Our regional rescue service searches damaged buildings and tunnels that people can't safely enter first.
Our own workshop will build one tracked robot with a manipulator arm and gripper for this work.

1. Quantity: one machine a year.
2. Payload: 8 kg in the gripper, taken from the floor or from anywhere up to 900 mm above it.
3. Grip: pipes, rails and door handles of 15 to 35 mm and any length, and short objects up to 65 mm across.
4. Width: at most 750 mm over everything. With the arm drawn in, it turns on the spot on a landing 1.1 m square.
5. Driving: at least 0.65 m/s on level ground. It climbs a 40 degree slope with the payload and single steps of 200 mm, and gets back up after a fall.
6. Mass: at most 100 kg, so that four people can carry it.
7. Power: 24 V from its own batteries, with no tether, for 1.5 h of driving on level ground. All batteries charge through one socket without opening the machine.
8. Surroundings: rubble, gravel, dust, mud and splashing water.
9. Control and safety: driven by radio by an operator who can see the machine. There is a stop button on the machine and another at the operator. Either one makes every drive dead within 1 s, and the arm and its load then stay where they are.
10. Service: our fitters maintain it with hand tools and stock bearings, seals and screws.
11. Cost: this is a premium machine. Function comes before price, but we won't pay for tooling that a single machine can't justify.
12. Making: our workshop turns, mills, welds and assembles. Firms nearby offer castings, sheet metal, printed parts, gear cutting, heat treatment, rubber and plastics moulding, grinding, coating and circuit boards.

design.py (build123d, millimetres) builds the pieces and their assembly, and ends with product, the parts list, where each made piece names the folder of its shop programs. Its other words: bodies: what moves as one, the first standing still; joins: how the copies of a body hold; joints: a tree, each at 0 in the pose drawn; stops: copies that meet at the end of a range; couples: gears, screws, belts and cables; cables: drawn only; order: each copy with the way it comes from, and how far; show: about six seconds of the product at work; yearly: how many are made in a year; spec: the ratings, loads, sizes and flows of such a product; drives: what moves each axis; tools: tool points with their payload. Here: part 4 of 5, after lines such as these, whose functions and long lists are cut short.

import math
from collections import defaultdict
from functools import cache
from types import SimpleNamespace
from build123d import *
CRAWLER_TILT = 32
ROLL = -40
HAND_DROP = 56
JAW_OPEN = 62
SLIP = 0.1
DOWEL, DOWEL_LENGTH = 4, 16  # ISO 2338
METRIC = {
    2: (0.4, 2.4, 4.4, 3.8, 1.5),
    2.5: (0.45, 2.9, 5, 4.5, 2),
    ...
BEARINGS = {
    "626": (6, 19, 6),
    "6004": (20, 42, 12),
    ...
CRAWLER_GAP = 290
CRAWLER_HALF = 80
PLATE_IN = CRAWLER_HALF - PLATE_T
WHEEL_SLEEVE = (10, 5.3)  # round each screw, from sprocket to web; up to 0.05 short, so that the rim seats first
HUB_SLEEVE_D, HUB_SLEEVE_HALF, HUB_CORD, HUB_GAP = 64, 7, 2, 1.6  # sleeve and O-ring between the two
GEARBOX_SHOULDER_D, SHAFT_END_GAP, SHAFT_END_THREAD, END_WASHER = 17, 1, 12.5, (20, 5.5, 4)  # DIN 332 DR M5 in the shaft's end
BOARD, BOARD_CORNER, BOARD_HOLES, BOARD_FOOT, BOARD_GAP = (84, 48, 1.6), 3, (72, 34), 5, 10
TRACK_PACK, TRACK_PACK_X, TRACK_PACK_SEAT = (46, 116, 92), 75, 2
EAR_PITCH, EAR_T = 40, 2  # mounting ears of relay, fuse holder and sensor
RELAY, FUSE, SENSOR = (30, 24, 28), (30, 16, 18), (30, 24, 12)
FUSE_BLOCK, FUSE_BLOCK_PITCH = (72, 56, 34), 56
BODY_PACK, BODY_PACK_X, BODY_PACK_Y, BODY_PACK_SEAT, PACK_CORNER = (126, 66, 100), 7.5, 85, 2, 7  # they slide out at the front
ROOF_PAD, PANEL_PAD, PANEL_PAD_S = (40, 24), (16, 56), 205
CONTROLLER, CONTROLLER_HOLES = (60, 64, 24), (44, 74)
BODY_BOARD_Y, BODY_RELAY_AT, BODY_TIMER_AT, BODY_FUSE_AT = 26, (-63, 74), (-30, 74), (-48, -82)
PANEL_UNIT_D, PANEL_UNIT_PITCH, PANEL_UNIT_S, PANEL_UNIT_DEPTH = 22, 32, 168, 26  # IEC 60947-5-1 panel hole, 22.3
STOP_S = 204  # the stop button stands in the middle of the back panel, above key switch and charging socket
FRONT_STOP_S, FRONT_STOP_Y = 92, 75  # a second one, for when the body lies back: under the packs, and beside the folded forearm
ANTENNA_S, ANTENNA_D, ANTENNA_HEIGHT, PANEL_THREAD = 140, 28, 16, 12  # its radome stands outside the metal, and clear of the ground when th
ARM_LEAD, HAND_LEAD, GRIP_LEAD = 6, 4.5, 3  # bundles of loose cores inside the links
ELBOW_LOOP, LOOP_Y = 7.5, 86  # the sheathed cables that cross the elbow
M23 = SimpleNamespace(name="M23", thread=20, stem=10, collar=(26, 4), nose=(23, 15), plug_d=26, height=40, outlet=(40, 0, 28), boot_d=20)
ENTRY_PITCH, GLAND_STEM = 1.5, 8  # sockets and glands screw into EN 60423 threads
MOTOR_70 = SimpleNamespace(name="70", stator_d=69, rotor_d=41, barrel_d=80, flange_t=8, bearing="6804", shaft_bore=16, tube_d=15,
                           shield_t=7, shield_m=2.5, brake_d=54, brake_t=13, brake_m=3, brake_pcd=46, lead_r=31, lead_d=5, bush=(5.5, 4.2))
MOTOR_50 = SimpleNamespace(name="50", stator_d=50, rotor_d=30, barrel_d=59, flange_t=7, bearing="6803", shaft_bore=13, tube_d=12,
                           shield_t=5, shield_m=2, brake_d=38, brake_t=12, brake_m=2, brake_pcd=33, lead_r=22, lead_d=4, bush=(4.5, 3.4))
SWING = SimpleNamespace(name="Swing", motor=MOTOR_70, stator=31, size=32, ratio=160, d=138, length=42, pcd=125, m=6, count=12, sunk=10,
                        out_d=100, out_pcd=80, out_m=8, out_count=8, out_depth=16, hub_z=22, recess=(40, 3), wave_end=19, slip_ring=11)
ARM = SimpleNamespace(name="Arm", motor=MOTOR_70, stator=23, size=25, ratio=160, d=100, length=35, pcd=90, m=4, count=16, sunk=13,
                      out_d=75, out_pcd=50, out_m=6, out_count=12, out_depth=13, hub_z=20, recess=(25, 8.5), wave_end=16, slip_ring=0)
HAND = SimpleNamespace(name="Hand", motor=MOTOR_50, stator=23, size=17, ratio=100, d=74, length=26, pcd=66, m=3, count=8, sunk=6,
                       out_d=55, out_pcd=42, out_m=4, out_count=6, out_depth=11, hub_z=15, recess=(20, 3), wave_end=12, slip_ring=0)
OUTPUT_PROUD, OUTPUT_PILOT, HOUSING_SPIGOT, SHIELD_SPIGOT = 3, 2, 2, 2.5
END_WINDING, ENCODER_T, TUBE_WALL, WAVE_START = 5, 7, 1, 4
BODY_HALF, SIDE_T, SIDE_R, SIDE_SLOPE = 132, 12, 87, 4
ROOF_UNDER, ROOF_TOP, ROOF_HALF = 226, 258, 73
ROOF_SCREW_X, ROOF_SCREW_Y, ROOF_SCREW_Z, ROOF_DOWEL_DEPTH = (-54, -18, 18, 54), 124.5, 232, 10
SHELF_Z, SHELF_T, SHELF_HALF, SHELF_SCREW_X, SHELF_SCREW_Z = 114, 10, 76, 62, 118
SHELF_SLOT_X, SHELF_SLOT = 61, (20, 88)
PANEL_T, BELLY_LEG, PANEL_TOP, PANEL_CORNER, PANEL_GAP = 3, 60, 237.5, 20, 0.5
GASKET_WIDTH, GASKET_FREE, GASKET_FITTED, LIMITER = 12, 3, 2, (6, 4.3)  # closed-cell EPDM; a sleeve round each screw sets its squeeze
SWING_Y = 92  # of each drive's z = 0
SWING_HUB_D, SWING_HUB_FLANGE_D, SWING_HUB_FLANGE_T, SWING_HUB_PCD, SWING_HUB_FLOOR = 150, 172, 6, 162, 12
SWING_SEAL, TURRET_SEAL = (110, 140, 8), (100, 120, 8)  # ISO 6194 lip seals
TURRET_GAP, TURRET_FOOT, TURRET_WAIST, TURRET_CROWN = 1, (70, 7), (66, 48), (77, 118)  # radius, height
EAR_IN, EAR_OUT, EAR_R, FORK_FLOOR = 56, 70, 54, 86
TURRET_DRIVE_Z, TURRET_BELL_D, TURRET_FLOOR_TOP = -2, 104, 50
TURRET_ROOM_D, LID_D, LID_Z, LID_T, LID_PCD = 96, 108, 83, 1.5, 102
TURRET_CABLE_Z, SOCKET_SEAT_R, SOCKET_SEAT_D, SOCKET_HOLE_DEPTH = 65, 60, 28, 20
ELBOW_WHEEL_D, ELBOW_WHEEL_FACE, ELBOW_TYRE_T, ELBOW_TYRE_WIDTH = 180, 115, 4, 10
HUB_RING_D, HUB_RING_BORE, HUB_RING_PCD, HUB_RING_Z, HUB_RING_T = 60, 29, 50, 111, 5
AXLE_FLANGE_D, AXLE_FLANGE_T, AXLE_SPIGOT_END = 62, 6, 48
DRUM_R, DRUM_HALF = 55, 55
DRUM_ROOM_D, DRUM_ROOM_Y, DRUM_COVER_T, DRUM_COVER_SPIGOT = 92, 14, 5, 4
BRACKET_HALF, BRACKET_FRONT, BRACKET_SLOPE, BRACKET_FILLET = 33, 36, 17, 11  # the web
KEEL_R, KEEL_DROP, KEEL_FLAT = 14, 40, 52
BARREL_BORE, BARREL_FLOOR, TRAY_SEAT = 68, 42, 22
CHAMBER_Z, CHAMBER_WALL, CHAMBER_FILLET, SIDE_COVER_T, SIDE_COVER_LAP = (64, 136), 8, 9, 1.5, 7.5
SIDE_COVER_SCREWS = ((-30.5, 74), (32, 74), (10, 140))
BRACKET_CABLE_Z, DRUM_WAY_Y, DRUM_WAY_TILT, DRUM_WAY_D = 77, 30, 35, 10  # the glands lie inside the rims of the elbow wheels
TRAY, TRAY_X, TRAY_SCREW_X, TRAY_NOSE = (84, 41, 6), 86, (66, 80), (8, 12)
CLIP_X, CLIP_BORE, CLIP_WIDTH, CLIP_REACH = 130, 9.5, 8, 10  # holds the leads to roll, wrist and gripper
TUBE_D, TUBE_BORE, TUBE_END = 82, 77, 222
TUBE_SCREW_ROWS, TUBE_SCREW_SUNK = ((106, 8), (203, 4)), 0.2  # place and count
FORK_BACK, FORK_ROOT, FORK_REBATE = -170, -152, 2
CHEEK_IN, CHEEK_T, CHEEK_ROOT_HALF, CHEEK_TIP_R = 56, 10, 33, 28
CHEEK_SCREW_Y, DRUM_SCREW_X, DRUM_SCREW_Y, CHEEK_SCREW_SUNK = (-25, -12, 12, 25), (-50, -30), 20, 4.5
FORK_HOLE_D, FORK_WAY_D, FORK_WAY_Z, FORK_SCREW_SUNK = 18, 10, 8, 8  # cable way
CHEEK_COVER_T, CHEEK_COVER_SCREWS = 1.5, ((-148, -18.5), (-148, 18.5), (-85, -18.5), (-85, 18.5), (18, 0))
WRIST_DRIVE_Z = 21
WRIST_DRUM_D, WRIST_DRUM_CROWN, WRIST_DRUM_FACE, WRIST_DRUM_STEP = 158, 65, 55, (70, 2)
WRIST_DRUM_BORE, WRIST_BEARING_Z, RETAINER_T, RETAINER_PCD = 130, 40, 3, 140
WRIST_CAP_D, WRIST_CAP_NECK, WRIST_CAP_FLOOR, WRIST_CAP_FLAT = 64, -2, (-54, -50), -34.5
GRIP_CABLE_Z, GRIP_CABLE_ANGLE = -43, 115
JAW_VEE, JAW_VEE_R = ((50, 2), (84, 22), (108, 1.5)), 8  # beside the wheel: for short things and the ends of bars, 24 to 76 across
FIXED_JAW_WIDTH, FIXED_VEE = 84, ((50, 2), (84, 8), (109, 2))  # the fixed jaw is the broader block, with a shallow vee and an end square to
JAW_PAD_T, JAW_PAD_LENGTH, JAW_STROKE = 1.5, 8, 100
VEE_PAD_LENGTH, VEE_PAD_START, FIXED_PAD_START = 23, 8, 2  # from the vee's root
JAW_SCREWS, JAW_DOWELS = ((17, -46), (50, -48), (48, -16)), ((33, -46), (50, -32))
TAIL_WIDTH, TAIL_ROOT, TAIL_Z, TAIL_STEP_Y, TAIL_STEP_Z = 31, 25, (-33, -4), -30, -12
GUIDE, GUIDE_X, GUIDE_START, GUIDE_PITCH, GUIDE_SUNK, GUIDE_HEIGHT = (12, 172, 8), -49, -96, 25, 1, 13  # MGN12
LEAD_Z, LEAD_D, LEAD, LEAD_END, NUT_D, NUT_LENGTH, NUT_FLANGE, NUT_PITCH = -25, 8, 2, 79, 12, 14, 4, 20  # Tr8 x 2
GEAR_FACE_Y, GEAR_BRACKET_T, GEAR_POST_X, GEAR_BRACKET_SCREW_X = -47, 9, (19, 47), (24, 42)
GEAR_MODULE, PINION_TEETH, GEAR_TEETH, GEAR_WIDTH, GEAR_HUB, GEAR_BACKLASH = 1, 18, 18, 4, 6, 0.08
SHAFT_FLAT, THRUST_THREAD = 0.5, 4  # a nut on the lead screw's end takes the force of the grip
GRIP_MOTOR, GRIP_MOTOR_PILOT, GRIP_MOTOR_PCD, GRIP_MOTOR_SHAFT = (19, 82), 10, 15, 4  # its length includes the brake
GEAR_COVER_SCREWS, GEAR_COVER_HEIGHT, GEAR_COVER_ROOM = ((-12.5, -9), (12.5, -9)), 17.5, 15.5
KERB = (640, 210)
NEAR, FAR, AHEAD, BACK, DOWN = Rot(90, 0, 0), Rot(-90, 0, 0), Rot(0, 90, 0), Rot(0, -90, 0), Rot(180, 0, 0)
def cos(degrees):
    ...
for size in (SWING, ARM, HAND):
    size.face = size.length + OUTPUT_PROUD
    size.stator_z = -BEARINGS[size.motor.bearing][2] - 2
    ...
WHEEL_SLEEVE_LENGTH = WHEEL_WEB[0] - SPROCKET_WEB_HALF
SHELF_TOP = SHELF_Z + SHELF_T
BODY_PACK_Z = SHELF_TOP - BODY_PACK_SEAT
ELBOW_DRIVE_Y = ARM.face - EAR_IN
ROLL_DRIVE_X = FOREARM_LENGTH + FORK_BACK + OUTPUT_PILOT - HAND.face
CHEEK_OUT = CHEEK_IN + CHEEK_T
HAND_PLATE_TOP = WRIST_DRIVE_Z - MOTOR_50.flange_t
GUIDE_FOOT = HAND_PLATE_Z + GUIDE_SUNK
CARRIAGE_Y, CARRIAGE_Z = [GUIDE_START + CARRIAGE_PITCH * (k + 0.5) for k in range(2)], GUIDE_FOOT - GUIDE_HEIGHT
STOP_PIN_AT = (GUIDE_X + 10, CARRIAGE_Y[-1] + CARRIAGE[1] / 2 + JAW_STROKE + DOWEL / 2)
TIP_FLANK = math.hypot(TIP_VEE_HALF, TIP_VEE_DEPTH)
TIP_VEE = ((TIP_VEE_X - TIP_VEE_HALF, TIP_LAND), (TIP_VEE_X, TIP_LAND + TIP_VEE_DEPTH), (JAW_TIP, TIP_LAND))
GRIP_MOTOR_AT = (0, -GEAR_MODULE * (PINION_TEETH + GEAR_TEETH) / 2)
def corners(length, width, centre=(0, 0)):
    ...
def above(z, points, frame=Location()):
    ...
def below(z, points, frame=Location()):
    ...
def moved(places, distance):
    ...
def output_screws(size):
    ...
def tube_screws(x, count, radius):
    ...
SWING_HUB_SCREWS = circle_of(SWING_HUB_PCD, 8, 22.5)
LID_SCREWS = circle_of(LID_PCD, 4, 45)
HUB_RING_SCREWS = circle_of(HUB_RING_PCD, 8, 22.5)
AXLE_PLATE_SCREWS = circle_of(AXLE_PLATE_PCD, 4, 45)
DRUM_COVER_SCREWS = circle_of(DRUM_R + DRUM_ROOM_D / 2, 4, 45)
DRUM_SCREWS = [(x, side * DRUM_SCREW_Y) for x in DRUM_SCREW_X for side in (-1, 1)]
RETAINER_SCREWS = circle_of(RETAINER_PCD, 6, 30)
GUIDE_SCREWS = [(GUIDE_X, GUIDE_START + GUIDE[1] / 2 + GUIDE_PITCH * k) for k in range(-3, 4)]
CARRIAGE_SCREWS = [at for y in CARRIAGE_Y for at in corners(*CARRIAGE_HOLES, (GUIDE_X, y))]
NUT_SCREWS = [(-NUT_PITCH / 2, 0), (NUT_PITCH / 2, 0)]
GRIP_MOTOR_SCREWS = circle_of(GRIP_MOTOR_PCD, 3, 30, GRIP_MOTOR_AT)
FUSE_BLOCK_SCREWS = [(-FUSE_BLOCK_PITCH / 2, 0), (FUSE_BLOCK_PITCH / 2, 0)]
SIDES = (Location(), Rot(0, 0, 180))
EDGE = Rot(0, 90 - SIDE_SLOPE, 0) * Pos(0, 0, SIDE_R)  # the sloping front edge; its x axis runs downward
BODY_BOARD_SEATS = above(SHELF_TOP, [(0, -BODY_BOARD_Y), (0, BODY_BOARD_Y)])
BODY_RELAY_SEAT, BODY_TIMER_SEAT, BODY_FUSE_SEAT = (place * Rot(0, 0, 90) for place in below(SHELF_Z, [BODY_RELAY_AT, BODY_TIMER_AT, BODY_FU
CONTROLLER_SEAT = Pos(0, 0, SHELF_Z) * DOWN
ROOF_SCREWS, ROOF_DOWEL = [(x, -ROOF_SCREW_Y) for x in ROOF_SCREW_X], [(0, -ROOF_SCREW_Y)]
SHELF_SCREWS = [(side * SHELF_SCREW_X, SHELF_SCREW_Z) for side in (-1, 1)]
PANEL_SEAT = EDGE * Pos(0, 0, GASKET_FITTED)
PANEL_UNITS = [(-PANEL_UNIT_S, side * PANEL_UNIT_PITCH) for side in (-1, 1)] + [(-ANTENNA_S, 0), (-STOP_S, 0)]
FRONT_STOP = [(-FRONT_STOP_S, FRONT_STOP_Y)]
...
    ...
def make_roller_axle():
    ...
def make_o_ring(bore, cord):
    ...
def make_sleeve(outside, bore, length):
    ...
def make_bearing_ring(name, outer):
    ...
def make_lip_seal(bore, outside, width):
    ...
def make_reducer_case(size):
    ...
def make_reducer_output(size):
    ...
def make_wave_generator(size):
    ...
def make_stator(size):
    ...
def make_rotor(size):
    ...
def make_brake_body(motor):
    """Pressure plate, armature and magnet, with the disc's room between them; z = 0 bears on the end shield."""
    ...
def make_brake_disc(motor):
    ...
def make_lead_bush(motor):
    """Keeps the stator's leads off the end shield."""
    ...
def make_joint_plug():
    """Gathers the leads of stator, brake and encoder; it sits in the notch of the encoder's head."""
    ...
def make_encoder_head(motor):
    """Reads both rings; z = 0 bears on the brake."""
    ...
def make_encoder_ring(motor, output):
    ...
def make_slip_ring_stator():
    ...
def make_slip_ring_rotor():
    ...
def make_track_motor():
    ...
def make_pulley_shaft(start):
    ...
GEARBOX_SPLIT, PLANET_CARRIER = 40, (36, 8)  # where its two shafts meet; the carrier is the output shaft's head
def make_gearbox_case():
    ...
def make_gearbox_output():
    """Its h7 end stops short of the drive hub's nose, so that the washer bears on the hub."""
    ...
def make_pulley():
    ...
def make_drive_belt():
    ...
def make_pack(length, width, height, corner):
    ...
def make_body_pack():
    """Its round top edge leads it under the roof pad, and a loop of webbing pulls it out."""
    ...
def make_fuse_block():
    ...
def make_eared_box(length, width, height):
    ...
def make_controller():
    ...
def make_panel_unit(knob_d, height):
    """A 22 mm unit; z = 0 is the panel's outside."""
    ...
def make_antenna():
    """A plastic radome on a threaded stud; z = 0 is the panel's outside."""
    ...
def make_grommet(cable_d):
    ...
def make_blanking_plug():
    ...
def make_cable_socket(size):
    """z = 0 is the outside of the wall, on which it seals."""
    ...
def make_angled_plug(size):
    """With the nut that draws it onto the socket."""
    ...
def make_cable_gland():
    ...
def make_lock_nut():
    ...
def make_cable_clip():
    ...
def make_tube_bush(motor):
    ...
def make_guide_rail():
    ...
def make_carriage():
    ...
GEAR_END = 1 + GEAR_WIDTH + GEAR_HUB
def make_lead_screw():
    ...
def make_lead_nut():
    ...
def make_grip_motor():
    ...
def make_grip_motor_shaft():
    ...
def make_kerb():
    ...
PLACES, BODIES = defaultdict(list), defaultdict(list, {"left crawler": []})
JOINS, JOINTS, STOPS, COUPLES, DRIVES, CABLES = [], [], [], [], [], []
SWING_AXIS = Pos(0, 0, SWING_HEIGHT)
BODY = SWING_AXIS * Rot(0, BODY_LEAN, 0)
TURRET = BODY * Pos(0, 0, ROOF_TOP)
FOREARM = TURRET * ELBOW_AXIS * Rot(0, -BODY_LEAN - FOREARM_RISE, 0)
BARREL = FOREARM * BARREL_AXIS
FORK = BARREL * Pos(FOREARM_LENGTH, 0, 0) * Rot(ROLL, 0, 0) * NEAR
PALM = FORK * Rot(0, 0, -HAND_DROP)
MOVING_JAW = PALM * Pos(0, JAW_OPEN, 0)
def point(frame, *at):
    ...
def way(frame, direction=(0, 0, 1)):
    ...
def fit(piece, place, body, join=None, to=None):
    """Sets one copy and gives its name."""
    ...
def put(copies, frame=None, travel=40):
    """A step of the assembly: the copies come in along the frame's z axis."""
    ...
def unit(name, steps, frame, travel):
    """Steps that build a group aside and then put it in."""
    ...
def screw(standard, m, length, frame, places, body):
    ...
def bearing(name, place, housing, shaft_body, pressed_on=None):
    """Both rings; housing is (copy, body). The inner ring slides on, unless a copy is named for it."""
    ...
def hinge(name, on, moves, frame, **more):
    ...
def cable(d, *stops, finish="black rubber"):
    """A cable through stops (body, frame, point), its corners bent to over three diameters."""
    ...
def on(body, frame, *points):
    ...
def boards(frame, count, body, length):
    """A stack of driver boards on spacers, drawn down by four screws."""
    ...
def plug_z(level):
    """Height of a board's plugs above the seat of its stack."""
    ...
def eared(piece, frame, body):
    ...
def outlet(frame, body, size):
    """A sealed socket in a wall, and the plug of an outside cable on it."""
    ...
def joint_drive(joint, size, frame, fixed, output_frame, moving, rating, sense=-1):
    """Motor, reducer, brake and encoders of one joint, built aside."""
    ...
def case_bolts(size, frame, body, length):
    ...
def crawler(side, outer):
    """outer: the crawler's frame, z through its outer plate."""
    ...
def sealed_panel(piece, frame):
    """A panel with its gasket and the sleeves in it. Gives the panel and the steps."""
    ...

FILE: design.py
def torso(crawlers):
    """Body with both swing drives and the turret drive."""
    order = [put(fit("Shelf", BODY, "body"))]
    for place in BODY_BOARD_SEATS:
        order += boards(BODY * place, 2, "body", 25)
    order += [put(fit("Controller", BODY * CONTROLLER_SEAT, "body"), BODY * DOWN), screw("ISO4762", 3, 8, BODY * CONTROLLER_SEAT, above(EAR_T, corners(*CONTROLLER_HOLES)), "body"),
              *eared("Relay", BODY * BODY_RELAY_SEAT, "body"), *eared("Stop timer", BODY * BODY_TIMER_SEAT, "body"),
              put(fit("Fuse block", BODY * BODY_FUSE_SEAT, "body"), BODY * DOWN), screw("ISO4762", 3, 40, BODY * BODY_FUSE_SEAT, above(FUSE_BLOCK[2], FUSE_BLOCK_SCREWS), "body")]
    for turn in SIDES:
        wall, (dowel,) = fit("Body side", BODY * turn, "body"), above(ROOF_UNDER - ROOF_DOWEL_DEPTH, ROOF_DOWEL, BODY * turn)
        order += [put(wall, BODY * turn * NEAR), screw("ISO4762", 4, 16, BODY * turn * NEAR, above(BODY_HALF - 4, SHELF_SCREWS), "body"),
                  put(fit("Dowel", dowel, "body", "press", wall), BODY, 12)]
    for edge in (BODY * turn * EDGE for turn in SIDES):
        order += [put(fit("Sill", edge, "body"), edge, 20), *[screw("ISO4762", 4, 16, edge, [place], "body") for place in moved(SILL_SCREWS, BODY_HALF - 4)]]
    roof = fit("Roof", BODY, "body")
    pads = [fit("Roof pad", BODY * Pos(BODY_PACK_X, side * BODY_PACK_Y, ROOF_UNDER), "body", "glue", roof) for side in (-1, 1)]
    order += unit("roof", [put(roof), put(pads, BODY * DOWN)], BODY, 40)
    order += [screw("ISO4762", 4, 16, BODY * turn, above(ROOF_SCREW_Z, ROOF_SCREWS), "body") for turn in SIDES]
    for side, turn in (("right", NEAR), ("left", FAR)):
        hub_frame, joint = BODY * turn, f"{side} swing"
        frame, output = hub_frame * Pos(0, 0, SWING_Y) * Rot(0, 0, -90), crawlers[side] * Pos(0, 0, SWING_Y - CRAWLER_GAP / 2 - CRAWLER_HALF)
        hub = fit("Swing hub", hub_frame, "body")
        order += [put(hub, hub_frame, 70), screw("ISO4762", 5, 16, hub_frame, above(BODY_HALF + SWING_HUB_FLANGE_T, SWING_HUB_SCREWS), "body"),
                  joint_drive(joint, SWING, frame, "body", output, f"{side} crawler", {"rated": 148, "peak": 370, "speed": 60}, 1),
                  put(f"@{joint} drive", frame, 140), case_bolts(SWING, frame, "body", 50),
                  put(fit("Swing seal", hub_frame * Pos(0, 0, CRAWLER_GAP / 2 - 2 - SWING_SEAL[2]), "body", "press", hub), hub_frame, 15)]
    frame = TURRET * Pos(0, 0, TURRET_DRIVE_Z)
    order += [joint_drive("turret", ARM, frame * Rot(0, 0, -90), "body", frame, "turret", {"rated": 85, "peak": 225, "speed": 60}),
              put("@turret drive", frame, 80), case_bolts(ARM, frame, "body", 40), put(fit("Belly", BODY, "body"), BODY * NEAR, 280)]
    order += [screw("ISO7380", 4, 10, BODY * turn * EDGE, above(PANEL_T, BELLY_SCREWS), "body") for turn in SIDES]
    front, back = (BODY * turn * PANEL_SEAT for turn in SIDES)
    _, steps = sealed_panel("Back panel", back)
    for piece, place in zip(("Key switch", "Charging socket", "Antenna", "Stop button"), above(0, PANEL_UNITS, back)):
        steps += [put(fit(piece, place * Pos(0, 0, PANEL_T), "body"), back), put(fit("Panel nut", place * DOWN, "body"), back * DOWN)]
    door, door_steps = sealed_panel("Front panel", front)
    pads = [fit("Panel pad", front * Pos(-PANEL_PAD_S, side * BODY_PACK_Y), "body", "glue", door) for side in (-1, 1)]
    (stop,) = above(0, FRONT_STOP, front)
    door_steps += [put(fit("Stop button", stop * Pos(0, 0, PANEL_T), "body"), front), put(fit("Panel nut", stop * DOWN, "body"), front * DOWN)]
    order += [put([fit("Body pack", BODY * Pos(BODY_PACK_X, side * BODY_PACK_Y, BODY_PACK_Z), "body") for side in (-1, 1)], BODY * AHEAD, 150),
              *unit("front panel", [*door_steps, put(pads, front * DOWN)], front, 40), *unit("back panel", steps, back, 40)]
    order += [screw("ISO7380", 4, 12, face, above(PANEL_T, PANEL_SCREWS), "body") for face in (front, back)]

    end, low, high, slot = BOARD[0] / 2, SHELF_TOP + plug_z(0), SHELF_TOP + plug_z(1), SHELF_SLOT_X
    lug, pack_face, (box_x, box_y), timer_x = MOTOR_70.lead_r + 3.5, BODY_PACK_Y - BODY_PACK[1] / 2, BODY_RELAY_AT, BODY_TIMER_AT[0]
    block_face, relay_face = BODY_FUSE_AT[1] + FUSE_BLOCK[0] / 2, box_y - RELAY[0] / 2
    cable(6, *on("body", BODY, (20, -pack_face, 165), (20, pack_face, 165)), finish="red plastic")
    cable(6, *on("body", BODY, (-10, -pack_face, 160), (-10, -32, 160), (-57, -26, 160), (-57, -26, 104), (-57, block_face, 104)), finish="red plastic")
    cable(6, *on("body", BODY, (-10, pack_face, 160), (-10, 32, 160), (-57, 26, 160), (-57, 26, 104), (-72, -10, 106), (-72, block_face, 106)))
    for x in (box_x - 1, box_x + 7):
        cable(6, *on("body", BODY, (x, -box_y, SHELF_Z - FUSE_BLOCK[2]), (x, -box_y, 60), (x, box_y, 60), (x, box_y, SHELF_Z - RELAY[2])), finish="red plastic")
    cable(3, *on("body", BODY, (-24, block_face, 102), (-24, -CONTROLLER[1] / 2, 102)), finish="grey plastic")
    cable(3, *on("body", BODY, (timer_x + 6, relay_face, 102), (timer_x + 6, CONTROLLER[1] / 2, 102)), finish="grey plastic")
    for lift in (-1.2, 1.2):
        cable(2, *on("body", BODY, (timer_x - RELAY[1] / 2, box_y, 100 + lift), (box_x + RELAY[1] / 2, box_y, 100 + lift)), finish="yellow plastic")
        cable(2, *on("body", back, *[(-STOP_S, y, PANEL_T - 18 + lift) for y in (1 - PANEL_UNIT_D / 2, -47)]),
              *on("body", BODY * Pos(lift, 0, 0), (-62, 47, 150), (-62, 39, 132), (-62, 39, 100), (timer_x - 6, 42, 100), (timer_x - 6, relay_face, 100)), finish="yellow plastic")
        # The front button's wires have slack, so that the panel can be drawn forward and unplugged
        cable(2, *on("body", front, (lift - FRONT_STOP_S, FRONT_STOP_Y, PANEL_T - PANEL_UNIT_DEPTH)),
              *on("body", BODY * Pos(0, 0, -lift), (40, FRONT_STOP_Y, 96), (40, 108, 96), (5, 108, 96), (5, box_y, 96), (timer_x + RELAY[1] / 2, box_y, 96)), finish="yellow plastic")
    for side, lane in ((-1, 97), (1, 90)):
        y, encoder_y, ring_y = side * BODY_BOARD_Y, side * (SWING_Y + SWING.tail + ENCODER_T / 2), side * (SWING_Y + SWING.tail - SWING.slip_ring / 2)
        for x, z in ((-56, low), (-62, high)):
            cable(4.5, *on("body", BODY, (x, block_face, lane), (x, y + 7, lane), (x, y + 7, z), (-end, y + 7, z)), finish="grey plastic")
        cable(2.5, *on("body", BODY, (-CONTROLLER[0] / 2, y - 8 + (y < 0) * 6, 108), (-53, y - 8 + (y < 0) * 6, 108), (-53, y - 8, low), (-end, y - 8, low)))
        cable(2, *on("body", BODY, (-end, y - 5, low), (-end - 8, y - 5, low), (-end - 8, y - 11, high), (-end, y - 11, high)))
        cable(6, *on("body", BODY, (end, y, low), (slot + 1, y, low), (slot + 1, encoder_y, 0), (lug, encoder_y, 0)))
        cable(4, *on("body", BODY, (end, y + 12, low), (slot - 5, y + 12, low), (slot - 5, encoder_y, 8), (lug, encoder_y, 8)), finish="grey plastic")
        cable(4, *on("body", BODY, (-CONTROLLER[0] / 2, ring_y, 98), (-48, ring_y, 98), (-48, ring_y, 0), (-MOTOR_70.brake_d / 2, ring_y, 0)))
        x = -29 - 3 * side  # charging line and return
        cable(4, *on("body", BODY, (x, block_face, 84), (x, ring_y, 84), (0, ring_y, 50), (0, ring_y, MOTOR_70.brake_d / 2)), finish="grey plastic")
    lug_z = ROOF_TOP + TURRET_DRIVE_Z + ARM.tail + ENCODER_T / 2
    cable(ARM_LEAD, *on("body", BODY, (end, -BODY_BOARD_Y, high), (slot, -BODY_BOARD_Y, high), (slot, 0, lug_z), (lug, 0, lug_z)))
    tails = (((-67, 14, 106), (-CONTROLLER[0] / 2, 14, 106)), ((-67, -20, 101), (-67, block_face, 101)))
    *switches, antenna, _ = above(PANEL_T, PANEL_UNITS, back)
    for place, tail in zip(switches, tails):
        for lift in (-1.2, 1.2):
            cable(2, *on("body", place, (PANEL_UNIT_D / 2 - 1, 0, lift - 18), (25, 0, lift - 18)), *on("body", BODY * Pos(lift, 0, lift), (-67, tail[0][1], 130), *tail), finish="yellow plastic")
    cable(2, *on("body", antenna, (0, 0, -PANEL_THREAD), (0, 0, -PANEL_THREAD - 8)), *on("body", BODY, (-slot, 0, 109), (-CONTROLLER[0] / 2, 0, 109)))
    return order


def upper_arm():
    """Turret, elbow with its drive, and the elbow wheels."""
    turret = fit("Turret", TURRET, "turret")
    carrier = fit("Seal carrier", TURRET, "turret")
    steps = [put(turret), put(carrier, TURRET * DOWN, 30), *[screw("ISO10642", 3, 12, TURRET, [place], "turret") for place in CARRIER_SCREWS],
             put(fit("Turret seal", TURRET * Pos(0, 0, TURRET_GAP), "turret", "press", carrier), TURRET * DOWN, 15)]
    steps += [step for place in TURRET_SOCKETS for step in outlet(TURRET * place, "turret", M23)]
    order = [*unit("turret", steps, TURRET, 50), screw("ISO4762", ARM.out_m, 25, TURRET, above(TURRET_FLOOR_TOP, output_screws(ARM)), "turret"),
             put(fit("Turret lid", TURRET * Pos(0, 0, LID_Z), "turret"), TURRET, 130), screw("ISO7380", 3, 6, TURRET, above(LID_Z + LID_T, LID_SCREWS), "turret")]
    near, far = TURRET * ELBOW_AXIS * NEAR, TURRET * ELBOW_AXIS * FAR
    axles = [fit("Elbow axle", frame, "turret") for frame in (near, far)]
    bracket, cover = fit("Elbow bracket", FOREARM, "forearm"), fit("Drum cover", FOREARM * FAR, "forearm")
    frame, output = (link * Pos(0, ELBOW_DRIVE_Y, 0) * NEAR for link in (FOREARM, TURRET * ELBOW_AXIS))
    tray = BARREL * Pos(0, 0, -TRAY_SEAT)
    clip, (wall_entry, cover_entry) = tray * Pos(CLIP_X, 0) * DOWN, (FOREARM * place for place in BRACKET_GLANDS)
    side_cover = [put(fit("Side cover", FOREARM * NEAR * Pos(0, 0, -BRACKET_HALF), "forearm")), put(fit("Cable gland", cover_entry, "forearm"), far, 10),
                  put(fit("Lock nut", cover_entry * Pos(0, 0, -SIDE_COVER_T) * DOWN, "forearm"), near, 10)]
    steps = [put(bracket), joint_drive("elbow", ARM, frame, "forearm", output, "turret", {"rated": 85, "peak": 225, "speed": 60}), put("@elbow drive", frame, 110),
             case_bolts(ARM, frame, "forearm", 40), put(cover, far, 15), screw("ISO4762", 3, 8, FOREARM * FAR, above(DRUM_HALF - 3, DRUM_COVER_SCREWS), "forearm"),
             put(bearing("6805", far * Pos(0, 0, DRUM_HALF - BEARINGS["6805"][2]), (cover, "forearm"), "turret"), far, 15),
             put(fit("Cable gland", wall_entry, "forearm"), near, 10),
             *unit("board tray", [put(fit("Board tray", tray, "forearm")), *boards(tray * Pos(TRAY_X, 0, TRAY[2]), 3, "forearm", 35),
                                  put(fit("Cable clip", clip, "forearm"), clip, 10), screw("ISO7380", 3, 6, clip, above(EAR_T, [(0, 0)]), "forearm")], BARREL * AHEAD, 80),
             screw("ISO4762", 4, 35, BARREL, below(-KEEL_FLAT, TRAY_SCREWS), "forearm"), *unit("side cover", side_cover, far, 20),
             screw("ISO7380", 3, 6, FOREARM * NEAR, below(-BRACKET_HALF - SIDE_COVER_T, SIDE_COVER_SCREWS), "forearm")]
    order += unit("elbow", steps, TURRET, 130)
    for name, frame, axle, length in (("right elbow wheel", near, axles[0], 30), ("left elbow wheel", far, axles[1], 16)):
        disc, hub = fit("Elbow wheel", frame, name), frame * Pos(0, 0, HUB_RING_Z)
        steps = [put(disc), put(fit("Elbow tyre", frame * Pos(0, 0, ELBOW_WHEEL_FACE), name, "glue", disc), frame, 15)]
        steps += [put(bearing("6004", frame * Pos(0, 0, ELBOW_BEARING_Z + k * BEARINGS["6004"][2]), (disc, name), "turret"), frame, 35) for k in (0, 1)]
        steps += [put(fit("Hub ring", hub, name), frame, 10), screw("ISO4762", 3, 8, hub, above(HUB_RING_T - 3, HUB_RING_SCREWS), name)]
        order += [put(axle, frame, 30), screw("ISO4762", ARM.out_m, length, frame, above(EAR_OUT + AXLE_FLANGE_T, output_screws(ARM)), "turret"), *unit(name, steps, frame, 35),
                  put(fit("Axle plate", hub, "turret"), frame, 10), screw("ISO4762", 3, 8, hub, above(HUB_RING_T - 3, AXLE_PLATE_SCREWS), "turret")]
        hinge(name, "turret", name, frame)

    end, high = BOARD[0] / 2, SHELF_TOP + plug_z(1)
    stack = TRAY[2] - TRAY_SEAT
    rises = {-1: on("body", BODY, (end, BODY_BOARD_Y, high), (end + 20, BODY_BOARD_Y, high), (end + 20, 14, 176), (0, -3, 176)),
             1: on("body", BODY, (-68, BODY_FUSE_AT[1] + FUSE_BLOCK[0] / 2, 90), (-68, 8, 90), (-58, 8, 160), (0, 3, 168))}
    for side, below_elbow, above_elbow in zip((-1, 1), TURRET_SOCKETS, BRACKET_GLANDS):
        entry, rise, lane = TURRET * below_elbow, side * (ARM_LEAD / 2 + SLIP), side * LOOP_Y
        cable(ARM_LEAD, *rises[side], *on("turret", TURRET, (0, rise, 20), (0, rise, TURRET_CABLE_Z)), *on("turret", entry, (0, 0, -25), (0, 0, -M23.stem)),
              finish="light grey plastic")
        # The loop that the elbow's fold takes lies between ear and wheel, where the wheel's rim guards it
        bight = [(x, lane, z) for x, z in ((40, 62), (40, 110), (-68, 110))]
        cable(ELBOW_LOOP, *on("turret", entry, M23.outlet, (M23.outlet[0] + 2 * ELBOW_LOOP, 0, M23.outlet[2])), *on("turret", TURRET, *bight),
              *on("forearm", FOREARM, (-48, lane, 60), (0, lane, BRACKET_CABLE_Z)), *on("forearm", FOREARM * above_elbow, (0, 0, -GLAND_STEM)), finish="white rubber")
    motor_lead, supply = (on("forearm", FOREARM * place, (0, 0, -GLAND_STEM)) for place in BRACKET_GLANDS)
    cable(ARM_LEAD, *motor_lead, *on("forearm", FOREARM * DRUM_WAY, (0, 0, (BRACKET_CABLE_Z - DRUM_ROOM_D / 2) / cos(DRUM_WAY_TILT)), (0, 0, -6)),
          *on("forearm", FOREARM, (0, 40.5, MOTOR_70.lead_r + 3.5)), finish="light grey plastic")
    for level, y in enumerate((-13, -8, -3)):
        z = stack + plug_z(level)
        cable(4, *supply, *on("forearm", FOREARM, (0, 14, BRACKET_CABLE_Z + 4)), *on("forearm", BARREL, (8, y, -24), (24, y, -12), (28, y, z), (TRAY_X - end, y, z)), finish="grey plastic")
    return order

def forearm():
    """Tube, roll drive, fork and hand are built aside. Their leads are plugged into the boards with the tube still 70 short of its seat."""
    ahead, frame = BARREL * AHEAD, BARREL * Pos(ROLL_DRIVE_X, 0, 0) * AHEAD
    base, thickness = FORK * FORK_FACE, FORK_ROOT - FORK_BACK
    tube, fork_base = fit("Forearm tube", ahead, "forearm"), fit("Fork base", base, "fork")
    elbow_end, roll_end = ([screw("ISO10642", 3, 8, BARREL, [place], "forearm") for place in tube_screws(*row, TUBE_D / 2 - TUBE_SCREW_SUNK)] for row in TUBE_SCREW_ROWS)
    steps = [put(tube), put(fit("Roll plug", frame, "forearm", "glue", tube), ahead, 35), *roll_end,
             joint_drive("roll", HAND, frame, "forearm", base * Pos(0, 0, OUTPUT_PILOT - HAND.face), "fork", {"rated": 31, "peak": 70, "speed": 120}),
             put("@roll drive", frame, 95), case_bolts(HAND, frame, "forearm", 35), put(fork_base, base, 15),
             screw("ISO4762", HAND.out_m, 16, base, above(thickness - FORK_SCREW_SUNK, output_screws(HAND)), "fork"),
             put(fit("Blanking plug", base * Pos(0, 0, thickness), "fork", "press", fork_base), base, 8), *hand()]

    # One turn of slack lies ahead of the boards. From the clip on, the loose cores take the roll's twist over 250. The leads to wrist and gripper
    # run on through the fork base and the near cheek, and take the wrist's twist over 100 in its cable tube and cap.
    start, coil, tail = TRAY_X + BOARD[0] / 2, CLIP_X + CLIP_REACH, ROLL_DRIVE_X + HAND.tail
    way_z, channel_z, plug_end = FORK_WAY_Z - 1, CHEEK_OUT - HAND_LEAD / 2 - 0.3, WRIST_DRIVE_Z + HAND.tail
    motor_z, motor_end, turn_z = LEAD_Z + GRIP_MOTOR_AT[1], GEAR_FACE_Y + GEAR_BRACKET_T + GRIP_MOTOR[1], WRIST_CAP_FLOOR[1] + HAND_LEAD / 2 + 0.5
    ends = (None, on("hand", PALM, (0, -1.7, turn_z), (0, -MOTOR_50.lead_r - 1, turn_z), (0, -MOTOR_50.lead_r - 1, plug_end)),
            on("hand", PALM * Rot(0, 0, GRIP_CABLE_ANGLE), (2.3, 0, GRIP_CABLE_Z), (66, 0, GRIP_CABLE_Z)) + on("hand", PALM, (GUIDE_X, motor_end + 20, motor_z), (GUIDE_X, motor_end, motor_z)))
    for level, (d, dx, dz, y) in enumerate(((HAND_LEAD, -2.3, -1, MOTOR_50.lead_r - 2), (HAND_LEAD, 2.3, -1, -1.7), (GRIP_LEAD, 0, 2.6, 2.3))):
        x, z, low = coil + dx, TRAY[2] - TRAY_SEAT + plug_z(level), dz - TRAY_SEAT - CLIP_BORE / 2 - 1.2
        lead = on("forearm", BARREL, (start, 0, z), (x, 0, z), (x, 24, z), (x, 24, low), (x, -24, low), (x + 4, -24, 24), (coil + 8, y, 28), (coil + 8, y, 0), (tail, y, 0))
        if level:
            lead += on("fork", base, (y, 0, -10), (y, 0, way_z), (y, channel_z, way_z)) + on("fork", FORK, (0, y, channel_z), (0, y, WRIST_DRIVE_Z)) + ends[level]
        cable(d, *lead, finish="light grey plastic")
    return [*unit("forearm tube", steps, ahead, 70), *elbow_end]


def hand():
    """Wrist and gripper, built between their cheeks and then screwed to the fork base."""
    under, frame, gears = PALM * DOWN, PALM * Pos(0, 0, WRIST_DRIVE_Z) * Rot(0, 0, 180), PALM * GEAR_FACE
    plate, cap_copy, fixed_jaw, moving_jaw = fit("Hand plate", PALM, "hand"), fit("Wrist cap", PALM, "hand"), fit("Fixed jaw", PALM, "hand"), fit("Moving jaw", MOVING_JAW, "jaw")
    pads, linings = [], []
    for side, link, body, finger, large_vee, start in ((-1, PALM, "hand", fixed_jaw, FIXED_VEE, FIXED_PAD_START), (1, MOVING_JAW, "jaw", moving_jaw, JAW_VEE, VEE_PAD_START)):
        for piece, vee, middle in (("Vee pad", large_vee, start + VEE_PAD_LENGTH / 2), ("Jaw pad", TIP_VEE, TIP_FLANK - JAW_PAD_LENGTH / 2)):
            linings += [put(fit(piece, link * place, body, "glue", finger), link * place, 5) for place in vee_pads(vee, middle, side)]
        pads += linings[-1]["put"]
    dowels = [fit("Dowel", PALM * Pos(x, y, HAND_PLATE_TOP - DOWEL_LENGTH), "hand", "press", plate) for x, y in JAW_DOWELS + (STOP_PIN_AT,)]
    carriages, nut = [fit("Carriage", MOVING_JAW * Pos(GUIDE_X, y), "jaw") for y in CARRIAGE_Y], fit("Lead nut", MOVING_JAW * NUT_FACE, "jaw")
    mesh = math.degrees(math.atan2(GRIP_MOTOR_AT[1], GRIP_MOTOR_AT[0]))
    wheel_frame, pinion_frame = gears * Rot(0, 0, mesh - 4 * 360 / GEAR_TEETH), gears * Pos(*GRIP_MOTOR_AT) * Rot(0, 0, mesh + 180 / PINION_TEETH)
    lead_screw, bracket = fit("Lead screw", wheel_frame, "lead screw"), fit("Gear bracket", gears, "hand")
    motor = [fit("Grip motor", gears, "hand"), fit("Grip motor shaft", pinion_frame, "grip pinion")]
    wheel_copy, pinion = fit("Grip gear", wheel_frame * Pos(0, 0, 1), "lead screw"), fit("Grip pinion", pinion_frame * Pos(0, 0, 1), "grip pinion")
    guide, guide_screws = fit("Guide rail", PALM, "hand"), below(GUIDE_FOOT - GUIDE[2] + 4.5, GUIDE_SCREWS)
    steps = [put(plate), put([guide, *carriages], under, 20)]
    for places, slid in ((guide_screws[3:], -JAW_OPEN), (guide_screws[:3], JAW_STROKE - JAW_OPEN)):
        steps.append(screw("ISO4762", 3, 10, PALM, places, "hand") | {"aside": {block: [slid * v for v in way(PALM, (0, 1, 0))] for block in carriages}})
    steps += [put(dowels, PALM, 20), put(fixed_jaw, under, 20), screw("ISO4762", 5, 20, PALM, above(HAND_PLATE_TOP, JAW_SCREWS), "hand"),
              joint_drive("wrist", HAND, frame, "hand", FORK * WRIST_OUTPUT * Pos(0, 0, WRIST_DRIVE_Z), "fork", {"rated": 31, "peak": 70, "speed": 120}),
              put("@wrist drive", frame, 70), put(cap_copy, under, 60), case_bolts(HAND, frame, "hand", 40), put(moving_jaw, under, 65),
              screw("ISO4762", 3, 6, MOVING_JAW, below(TAIL_STEP_Z + 3, CARRIAGE_SCREWS), "jaw"), *linings,
              put([lead_screw, nut], gears, 120), screw("ISO10642", 3, 10, MOVING_JAW * NUT_FACE, above(NUT_FLANGE, NUT_SCREWS), "jaw"),
              *unit("gear bracket", [put(bracket), put(bearing("626", gears * Pos(0, 0, -BEARINGS["626"][2]), (bracket, "hand"), "lead screw"), gears, 12),
                                     put(motor, gears * DOWN, 30), screw("ISO4762", 2, 10, gears, above(-2.5, GRIP_MOTOR_SCREWS), "hand")], gears, 80),
              screw("ISO4762", 4, 16, PALM, above(HAND_PLATE_TOP, GEAR_BRACKET_SCREWS), "hand"), put(wheel_copy, gears, 20), put(pinion, gears, 20),
              put(fit("Thrust nut", wheel_frame * Pos(0, 0, GEAR_END), "lead screw"), gears, 10)]
    for gear_frame, bore, body in ((wheel_frame, BEARINGS["626"][0], "lead screw"), (pinion_frame, GRIP_MOTOR_SHAFT, "grip pinion")):
        steps.append(screw("ISO4026", 3, 4, gear_frame * Pos(0, 0, 1), moved([set_screw_seat(bore)], -SHAFT_FLAT), body))
    steps += [put(fit("Gear cover", gears, "hand"), gears, 20), screw("ISO4762", 3, 20, gears, above(GEAR_COVER_HEIGHT - 3, GEAR_COVER_SCREWS), "hand"),
              put(fit("Hand grommet", PALM * CAP_GROMMET, "hand", "press", cap_copy), PALM * CAP_GROMMET, 8)]
    drum, ring_copy, stub_end = fit("Wrist drum", FORK, "fork"), fit("Wrist wheel", FORK, "wrist wheel"), FORK * Pos(0, 0, -CHEEK_IN - BEARINGS["6805"][2])
    rings = bearing("15008", FORK * Pos(0, 0, WRIST_BEARING_Z), (ring_copy, "wrist wheel"), "fork")
    tread = [put(ring_copy), put(fit("Wrist tyre", FORK * Pos(0, 0, WRIST_DRUM_FACE), "wrist wheel", "glue", ring_copy), FORK, 30), put(rings, FORK * DOWN, 25)]
    steps += unit("wrist drum", [put(drum), *unit("wrist wheel", tread, FORK * DOWN, 25), put(fit("Retainer", FORK * Pos(0, 0, WRIST_BEARING_Z), "fork"), FORK * DOWN, 15),
                                 screw("ISO4762", 3, 8, FORK, below(WRIST_BEARING_Z - RETAINER_T, RETAINER_SCREWS), "fork")], FORK, 30)
    near_cheek, head_z = fit("Near cheek", FORK, "fork"), CHEEK_OUT - CHEEK_SCREW_SUNK
    steps += [put(near_cheek, FORK, 15), screw("ISO4762", HAND.out_m, 20, FORK * WRIST_OUTPUT, above(head_z, output_screws(HAND)), "fork"),
              screw("ISO4762", 4, 12, FORK, above(head_z, DRUM_SCREWS), "fork"),
              put([fit("Bearing 6805 outer", stub_end, "fork"), fit("Bearing 6805 inner", stub_end, "hand", "press", cap_copy)], under, 12), put(fit("Far cheek", FORK, "fork"), under, 15)]

    hinge("wrist wheel", "fork", "wrist wheel", FORK)
    hinge("lead screw", "hand", "lead screw", gears)
    hinge("grip pinion", "hand", "grip pinion", pinion_frame)
    JOINTS.append({"name": "grip", "type": "slide", "on": "hand", "moves": "jaw", "at": point(MOVING_JAW, GUIDE_X, sum(CARRIAGE_Y) / 2, 0), "axis": way(PALM, (0, 1, 0)),
                   "range": [-JAW_OPEN, JAW_STROKE - JAW_OPEN]})
    COUPLES.extend([{"follows": "lead screw", "drive": "grip", "ratio": 360 / LEAD, "between": [lead_screw, nut], "unit": True},
                    {"follows": "grip pinion", "drive": "lead screw", "ratio": -GEAR_TEETH / PINION_TEETH, "between": [pinion, wheel_copy]}])
    DRIVES.append({"joint": "grip", "by": motor, "rated": 160, "peak": 200, "speed": 10, "brake": True})  # the peak is the driver's current limit
    STOPS.extend([{"joint": "grip", "at": -JAW_OPEN, "between": pads[::-1]}, {"joint": "grip", "at": JAW_STROKE - JAW_OPEN, "between": [carriages[-1], dowels[-1]]}])
    order = unit("hand", steps, FORK * AHEAD, 40)
    for side in (-1, 1):
        screws = screw("ISO4762", 4, 20, FORK * FORK_FACE, below(4, [at for at in FORK_SCREWS if at[1] * side > 0]), "fork")
        order.append({"put": screws["put"], "path": [[-30 * v for v in way(FORK, (1, 0, 0))], [120 * side * v for v in way(FORK)]]})
    return order + [put(fit("Cheek cover", FORK * Pos(0, 0, CHEEK_OUT), "fork"), FORK, 10),
                    screw("ISO7380", 3, 6, FORK, above(CHEEK_OUT + CHEEK_COVER_T, CHEEK_COVER_SCREWS), "fork")]


CRAWLER_Y = CRAWLER_GAP / 2 + CRAWLER_HALF
CRAWLERS = {"right": SWING_AXIS * Pos(0, -CRAWLER_Y, 0) * Rot(0, -CRAWLER_TILT, 0) * NEAR, "left": SWING_AXIS * Pos(0, CRAWLER_Y, 0) * FAR}
hinge("left swing", "left crawler", "body", SWING_AXIS * Pos(0, SWING_Y + SWING.face, 0) * FAR, range=[-180, 180])
hinge("right swing", "body", "right crawler", SWING_AXIS * Pos(0, -SWING_Y - SWING.face, 0) * FAR, range=[-180, 180])
hinge("turret", "body", "turret", TURRET, range=[-180, 180])
# Past 107 the elbow folds only with the hand straight and the wrist wheel turned away from the belly
hinge("elbow", "turret", "forearm", FOREARM * FAR, range=[-80, 115], after={"roll": -90 - ROLL, "wrist": -HAND_DROP})
hinge("roll", "forearm", "fork", BARREL * Pos(ROLL_DRIVE_X + HAND.face, 0, 0) * AHEAD, range=[-180 - ROLL, 180 - ROLL])
hinge("wrist", "fork", "hand", FORK * DOWN, range=[-180 - HAND_DROP, 180 - HAND_DROP], after={"grip": -JAW_OPEN})
ORDER = torso(CRAWLERS) + crawler("right", CRAWLERS["right"]) + crawler("left", CRAWLERS["left"]) + upper_arm() + forearm()
ORDER.append(put(fit("Kerb stone", Pos(KERB[0] / 8, CRAWLER_GAP / 2 + 1 + KERB[1] / 2, 0), "left crawler"), FAR, 240))


def copies(piece, shape):
    return [place * shape for place in PLACES[piece]]


if __name__ == "__main__":
    assembly = Compound(children=[
        *copies("Shelf", make_shelf()),  # Shelf
        *copies("Short spacer", make_sleeve(6, 3.2, BOARD_FOOT)),  # Short spacer
        *copies("Driver board", make_driver_board()),  # Driver board
        *copies("Long spacer", make_sleeve(6, 3.2, BOARD_GAP)),  # Long spacer
        *copies("Controller", make_controller()),  # Controller
        *copies("Relay", make_eared_box(*RELAY)),  # Relay
        *copies("Stop timer", make_eared_box(*RELAY)),  # Stop timer
        *copies("Fuse block", make_fuse_block()),  # Fuse block
        *copies("Body side", make_body_side()),  # Body side
        *copies("Sill", make_sill()),  # Sill
        *copies("Roof", make_roof()),  # Roof
        *copies("Roof pad", make_roof_pad()),  # Roof pad
        *copies("Swing hub", make_swing_hub()),  # Swing hub
        *copies("Swing motor housing", make_motor_housing(SWING)),  # Swing motor housing
        *copies("Swing stator", make_stator(SWING)),  # Swing stator
        *copies("Swing rotor shaft", make_rotor_shaft(SWING)),  # Swing rotor shaft
        *copies("Swing rotor", make_rotor(SWING)),  # Swing rotor
        *copies("End shield 70", make_end_shield(MOTOR_70)),  # End shield 70
        *copies("Swing reducer case", make_reducer_case(SWING)),  # Swing reducer case
        *copies("Swing reducer output", make_reducer_output(SWING)),  # Swing reducer output
        *copies("Swing wave generator", make_wave_generator(SWING)),  # Swing wave generator
        *copies("Swing cable tube", make_cable_tube(SWING)),  # Swing cable tube
        *copies("Encoder 70 head", make_encoder_head(MOTOR_70)),  # Encoder 70 head
        *copies("Bearing 6804 outer", make_bearing_ring("6804", outer=True)),  # Bearing 6804 outer
        *copies("Bearing 6804 inner", make_bearing_ring("6804", outer=False)),  # Bearing 6804 inner
        *copies("Lead bush 70", make_lead_bush(MOTOR_70)),  # Lead bush 70
        *copies("Tube bush 70", make_tube_bush(MOTOR_70)),  # Tube bush 70
        *copies("Brake 70 magnet", make_brake_body(MOTOR_70)),  # Brake 70 magnet
        *copies("Brake 70 disc", make_brake_disc(MOTOR_70)),  # Brake 70 disc
        *copies("Encoder 70 motor ring", make_encoder_ring(MOTOR_70, output=False)),  # Encoder 70 motor ring
        *copies("Encoder 70 output ring", make_encoder_ring(MOTOR_70, output=True)),  # Encoder 70 output ring
        *copies("Joint plug", make_joint_plug()),  # Joint plug
        *copies("Slip ring stator", make_slip_ring_stator()),  # Slip ring stator
        *copies("Slip ring rotor", make_slip_ring_rotor()),  # Slip ring rotor
        *copies("Swing seal", make_lip_seal(*SWING_SEAL)),  # Swing seal
        *copies("Arm motor housing", make_motor_housing(ARM)),  # Arm motor housing
        *copies("Arm stator", make_stator(ARM)),  # Arm stator
        *copies("Arm rotor shaft", make_rotor_shaft(ARM)),  # Arm rotor shaft
        *copies("Arm rotor", make_rotor(ARM)),  # Arm rotor
        *copies("Arm reducer case", make_reducer_case(ARM)),  # Arm reducer case
        *copies("Arm reducer output", make_reducer_output(ARM)),  # Arm reducer output
        *copies("Arm wave generator", make_wave_generator(ARM)),  # Arm wave generator
        *copies("Arm cable tube", make_cable_tube(ARM)),  # Arm cable tube
        *copies("Belly", make_belly()),  # Belly
        *copies("Back panel", make_back_panel()),  # Back panel
        *copies("Panel gasket", make_panel_gasket()),  # Panel gasket
        *copies("Gasket sleeve", make_sleeve(*LIMITER, GASKET_FITTED)),  # Gasket sleeve
        *copies("Stop button", make_panel_unit(32, 22)),  # Stop button
        *copies("Panel nut", make_sleeve(PANEL_UNIT_D + 6, PANEL_UNIT_D, 5)),  # Panel nut
        *copies("Key switch", make_panel_unit(20, 10)),  # Key switch
        *copies("Charging socket", make_panel_unit(24, 10)),  # Charging socket
        *copies("Antenna", make_antenna()),  # Antenna
        *copies("Front panel", make_front_panel()),  # Front panel
        *copies("Panel pad", make_panel_pad()),  # Panel pad
        *copies("Body pack", make_body_pack()),  # Body pack
        *copies("Band", make_band()),  # Band
        *copies("Belt", make_belt()),  # Belt
        *copies("Hollow hub", make_hollow_hub()),  # Hollow hub
        *copies("Stub hub", make_stub_hub()),  # Stub hub
        *copies("Gear hub", make_gear_hub()),  # Gear hub
        *copies("Inner plate", make_inner_plate()),  # Inner plate
        *copies("Rim", make_rim()),  # Rim
        *copies("Spacer", make_spacer()),  # Spacer
        *copies("Slide rail", make_slide_rail()),  # Slide rail
        *copies("Skid", make_skid()),  # Skid
        *copies("Roller beam", make_roller_beam()),  # Roller beam
        *copies("Road roller", make_road_roller()),  # Road roller
        *copies("Roller axle", make_roller_axle()),  # Roller axle
        *copies("Hub sleeve", make_hub_sleeve()),  # Hub sleeve
        *copies("Hub O-ring", make_o_ring(HUB_SLEEVE_D, HUB_CORD)),  # Hub O-ring
        *copies("Drive hub", make_drive_hub()),  # Drive hub
        *copies("End washer", make_sleeve(*END_WASHER)),  # End washer
        *copies("Drive sprocket", make_drive_sprocket()),  # Drive sprocket
        *copies("Idler sprocket", make_idler_sprocket()),  # Idler sprocket
        *copies("Wheel sleeve", make_sleeve(*WHEEL_SLEEVE, WHEEL_SLEEVE_LENGTH)),  # Wheel sleeve
        *copies("Wheel half", make_wheel_half()),  # Wheel half
        *copies("Bearing 6816 outer", make_bearing_ring("6816", outer=True)),  # Bearing 6816 outer
        *copies("Bearing 6816 inner", make_bearing_ring("6816", outer=False)),  # Bearing 6816 inner
        *copies("Pack strap", make_pack_strap()),  # Pack strap
        *copies("Crawler pack", make_pack(*TRACK_PACK, 11)),  # Crawler pack
        *copies("Strap pad", make_strap_pad()),  # Strap pad
        *copies("Fuse holder", make_eared_box(*FUSE)),  # Fuse holder
        *copies("Inertial sensor", make_eared_box(*SENSOR)),  # Inertial sensor
        *copies("Swing flange", make_swing_flange()),  # Swing flange
        *copies("Track motor", make_track_motor()),  # Track motor
        *copies("Track motor shaft", make_pulley_shaft(PLATE_IN - 26)),  # Track motor shaft
        *copies("Gearbox case", make_gearbox_case()),  # Gearbox case
        *copies("Gearbox input", make_pulley_shaft(GEARBOX_SPLIT - 5)),  # Gearbox input
        *copies("Gearbox output", make_gearbox_output()),  # Gearbox output
        *copies("Pulley", make_pulley()),  # Pulley
        *copies("Drive belt", make_drive_belt()),  # Drive belt
        *copies("Outer plate", make_outer_plate()),  # Outer plate
        *copies("Belt duct", make_belt_duct()),  # Belt duct
        *copies("Motor cap", make_motor_cap()),  # Motor cap
        *copies("Gear cap", make_gear_cap()),  # Gear cap
        *copies("Turret", make_turret()),  # Turret
        *copies("Seal carrier", make_seal_carrier()),  # Seal carrier
        *copies("Turret seal", make_lip_seal(*TURRET_SEAL)),  # Turret seal
        *copies("M23 socket", make_cable_socket(M23)),  # M23 socket
        *copies("M23 plug", make_angled_plug(M23)),  # M23 plug
        *copies("Cable gland", make_cable_gland()),  # Cable gland
        *copies("Lock nut", make_lock_nut()),  # Lock nut
        *copies("Cable clip", make_cable_clip()),  # Cable clip
        *copies("Blanking plug", make_blanking_plug()),  # Blanking plug
        *copies("Turret lid", make_turret_lid()),  # Turret lid
        *copies("Elbow axle", make_elbow_axle()),  # Elbow axle
        *copies("Elbow bracket", make_elbow_bracket()),  # Elbow bracket
        *copies("Drum cover", make_drum_cover()),  # Drum cover
        *copies("Bearing 6805 outer", make_bearing_ring("6805", outer=True)),  # Bearing 6805 outer
        *copies("Bearing 6805 inner", make_bearing_ring("6805", outer=False)),  # Bearing 6805 inner
        *copies("Board tray", make_board_tray()),  # Board tray
        *copies("Side cover", make_side_cover()),  # Side cover
        *copies("Elbow wheel", make_elbow_wheel()),  # Elbow wheel
        *copies("Elbow tyre", make_elbow_tyre()),  # Elbow tyre
        *copies("Bearing 6004 outer", make_bearing_ring("6004", outer=True)),  # Bearing 6004 outer
        *copies("Bearing 6004 inner", make_bearing_ring("6004", outer=False)),  # Bearing 6004 inner
        *copies("Hub ring", make_hub_ring()),  # Hub ring
        *copies("Axle plate", make_axle_plate()),  # Axle plate
        *copies("Forearm tube", make_forearm_tube()),  # Forearm tube
        *copies("Roll plug", make_roll_plug()),  # Roll plug
        *copies("Hand motor housing", make_motor_housing(HAND)),  # Hand motor housing
        *copies("Hand stator", make_stator(HAND)),  # Hand stator
        *copies("Hand rotor shaft", make_rotor_shaft(HAND)),  # Hand rotor shaft
        *copies("Hand rotor", make_rotor(HAND)),  # Hand rotor
        *copies("End shield 50", make_end_shield(MOTOR_50)),  # End shield 50
        *copies("Hand reducer case", make_reducer_case(HAND)),  # Hand reducer case
        *copies("Hand reducer output", make_reducer_output(HAND)),  # Hand reducer output
        *copies("Hand wave generator", make_wave_generator(HAND)),  # Hand wave generator
        *copies("Hand cable tube", make_cable_tube(HAND)),  # Hand cable tube
        *copies("Encoder 50 head", make_encoder_head(MOTOR_50)),  # Encoder 50 head
        *copies("Bearing 6803 outer", make_bearing_ring("6803", outer=True)),  # Bearing 6803 outer
        *copies("Bearing 6803 inner", make_bearing_ring("6803", outer=False)),  # Bearing 6803 inner
        *copies("Lead bush 50", make_lead_bush(MOTOR_50)),  # Lead bush 50
        *copies("Tube bush 50", make_tube_bush(MOTOR_50)),  # Tube bush 50
        *copies("Brake 50 magnet", make_brake_body(MOTOR_50)),  # Brake 50 magnet
        *copies("Brake 50 disc", make_brake_disc(MOTOR_50)),  # Brake 50 disc
        *copies("Encoder 50 motor ring", make_encoder_ring(MOTOR_50, output=False)),  # Encoder 50 motor ring
        *copies("Encoder 50 output ring", make_encoder_ring(MOTOR_50, output=True)),  # Encoder 50 output ring
        *copies("Fork base", make_fork_base()),  # Fork base
        *copies("Hand plate", make_hand_plate()),  # Hand plate
        *copies("Wrist cap", make_wrist_cap()),  # Wrist cap
        *copies("Fixed jaw", make_fixed_jaw()),  # Fixed jaw
        *copies("Moving jaw", make_moving_jaw()),  # Moving jaw
        *copies("Jaw pad", make_jaw_pad()),  # Jaw pad
        *copies("Vee pad", make_vee_pad()),  # Vee pad
        *copies("Dowel", make_dowel()),  # Dowel
        *copies("Carriage", make_carriage()),  # Carriage
        *copies("Lead nut", make_lead_nut()),  # Lead nut
        *copies("Lead screw", make_lead_screw()),  # Lead screw
        *copies("Gear bracket", make_gear_bracket()),  # Gear bracket
        *copies("Grip motor", make_grip_motor()),  # Grip motor
        *copies("Grip motor shaft", make_grip_motor_shaft()),  # Grip motor shaft
        *copies("Grip gear", make_grip_gear()),  # Grip gear
        *copies("Grip pinion", make_grip_pinion()),  # Grip pinion
        *copies("Guide rail", make_guide_rail()),  # Guide rail
        *copies("Bearing 626 outer", make_bearing_ring("626", outer=True)),  # Bearing 626 outer
        *copies("Bearing 626 inner", make_bearing_ring("626", outer=False)),  # Bearing 626 inner
        *copies("Thrust nut", make_thrust_nut()),  # Thrust nut
        *copies("Gear cover", make_gear_cover()),  # Gear cover
        *copies("Hand grommet", make_grommet(GRIP_LEAD)),  # Hand grommet
        *copies("Wrist drum", make_wrist_drum()),  # Wrist drum
        *copies("Wrist wheel", make_wrist_wheel()),  # Wrist wheel
        *copies("Far cheek", make_far_cheek()),  # Far cheek
        *copies("Bearing 15008 outer", make_bearing_ring("15008", outer=True)),  # Bearing 15008 outer
        *copies("Bearing 15008 inner", make_bearing_ring("15008", outer=False)),  # Bearing 15008 inner
        *copies("Wrist tyre", make_wrist_tyre()),  # Wrist tyre
        *copies("Retainer", make_retainer()),  # Retainer
        *copies("Near cheek", make_near_cheek()),  # Near cheek
        *copies("Cheek cover", make_cheek_cover()),  # Cheek cover
        *copies("Kerb stone", make_kerb()),  # Kerb stone
        *copies("Countersunk screw M3x8", make_screw("ISO10642", 3, 8)),  # Countersunk screw M3x8
        *copies("Countersunk screw M3x10", make_screw("ISO10642", 3, 10)),  # Countersunk screw M3x10
        *copies("Countersunk screw M3x12", make_screw("ISO10642", 3, 12)),  # Countersunk screw M3x12
        *copies("Countersunk screw M5x20", make_screw("ISO10642", 5, 20)),  # Countersunk screw M5x20
        *copies("Set screw M3x4", make_screw("ISO4026", 3, 4)),  # Set screw M3x4
        *copies("Set screw M4x8", make_screw("ISO4026", 4, 8)),  # Set screw M4x8
        *copies("Set screw M4x16", make_screw("ISO4026", 4, 16)),  # Set screw M4x16
        *copies("Cap screw M2x10", make_screw("ISO4762", 2, 10)),  # Cap screw M2x10
        *copies("Cap screw M2x22", make_screw("ISO4762", 2, 22)),  # Cap screw M2x22
        *copies("Cap screw M2.5x12", make_screw("ISO4762", 2.5, 12)),  # Cap screw M2.5x12
        *copies("Cap screw M3x6", make_screw("ISO4762", 3, 6)),  # Cap screw M3x6
        *copies("Cap screw M3x8", make_screw("ISO4762", 3, 8)),  # Cap screw M3x8
        *copies("Cap screw M3x10", make_screw("ISO4762", 3, 10)),  # Cap screw M3x10
        *copies("Cap screw M3x12", make_screw("ISO4762", 3, 12)),  # Cap screw M3x12
        *copies("Cap screw M3x20", make_screw("ISO4762", 3, 20)),  # Cap screw M3x20
        *copies("Cap screw M3x25", make_screw("ISO4762", 3, 25)),  # Cap screw M3x25
        *copies("Cap screw M3x30", make_screw("ISO4762", 3, 30)),  # Cap screw M3x30
        *copies("Cap screw M3x35", make_screw("ISO4762", 3, 35)),  # Cap screw M3x35
        *copies("Cap screw M3x40", make_screw("ISO4762", 3, 40)),  # Cap screw M3x40
        *copies("Cap screw M4x12", make_screw("ISO4762", 4, 12)),  # Cap screw M4x12
        *copies("Cap screw M4x16", make_screw("ISO4762", 4, 16)),  # Cap screw M4x16
        *copies("Cap screw M4x20", make_screw("ISO4762", 4, 20)),  # Cap screw M4x20
        *copies("Cap screw M4x35", make_screw("ISO4762", 4, 35)),  # Cap screw M4x35
        *copies("Cap screw M4x40", make_screw("ISO4762", 4, 40)),  # Cap screw M4x40
        *copies("Cap screw M5x14", make_screw("ISO4762", 5, 14)),  # Cap screw M5x14
        *copies("Cap screw M5x16", make_screw("ISO4762", 5, 16)),  # Cap screw M5x16
        *copies("Cap screw M5x20", make_screw("ISO4762", 5, 20)),  # Cap screw M5x20
        *copies("Cap screw M5x60", make_screw("ISO4762", 5, 60)),  # Cap screw M5x60
        *copies("Cap screw M6x16", make_screw("ISO4762", 6, 16)),  # Cap screw M6x16
        *copies("Cap screw M6x25", make_screw("ISO4762", 6, 25)),  # Cap screw M6x25
        *copies("Cap screw M6x30", make_screw("ISO4762", 6, 30)),  # Cap screw M6x30
        *copies("Cap screw M6x50", make_screw("ISO4762", 6, 50)),  # Cap screw M6x50
        *copies("Cap screw M8x30", make_screw("ISO4762", 8, 30)),  # Cap screw M8x30
        *copies("Button screw M3x6", make_screw("ISO7380", 3, 6)),  # Button screw M3x6
        *copies("Button screw M3x8", make_screw("ISO7380", 3, 8)),  # Button screw M3x8
        *copies("Button screw M4x8", make_screw("ISO7380", 4, 8)),  # Button screw M4x8
        *copies("Button screw M4x10", make_screw("ISO7380", 4, 10)),  # Button screw M4x10
        *copies("Button screw M4x12", make_screw("ISO7380", 4, 12)),  # Button screw M4x12
        *copies("Button screw M4x14", make_screw("ISO7380", 4, 14)),  # Button screw M4x14
        *copies("Button screw M4x16", make_screw("ISO7380", 4, 16)),  # Button screw M4x16
        *copies("Button screw M4x25", make_screw("ISO7380", 4, 25)),  # Button screw M4x25
        *copies("Button screw M5x16", make_screw("ISO7380", 5, 16)),  # Button screw M5x16
    ])

PALE, BRIGHT, GREY, BLACK, CREAM = "#e6e6e4 anodised aluminium", "aluminium", "#7c8085 anodised aluminium", "#202126 anodised aluminium", "#e4dcb4 plastic"


def made(folder, material="aluminium 6061-T6", finish=PALE):
    return {"folder": folder, "material": material, "finish": finish}


def bought(name, grams, finish="steel", **more):
    return {"bought": name, "grams": grams, "finish": finish} | more

def tapped(m, places, depth):
    return [{"male": False, "d": m, "pitch": METRIC[m][0], "from": point(place, 0, 0, 0), "to": point(place, 0, 0, -depth)} for place in places]


def fine_thread(male, z0, z1, d=PANEL_UNIT_D, pitch=1):
    return [{"male": male, "d": d, "pitch": pitch, "from": [0, 0, z0], "to": [0, 0, z1]}]
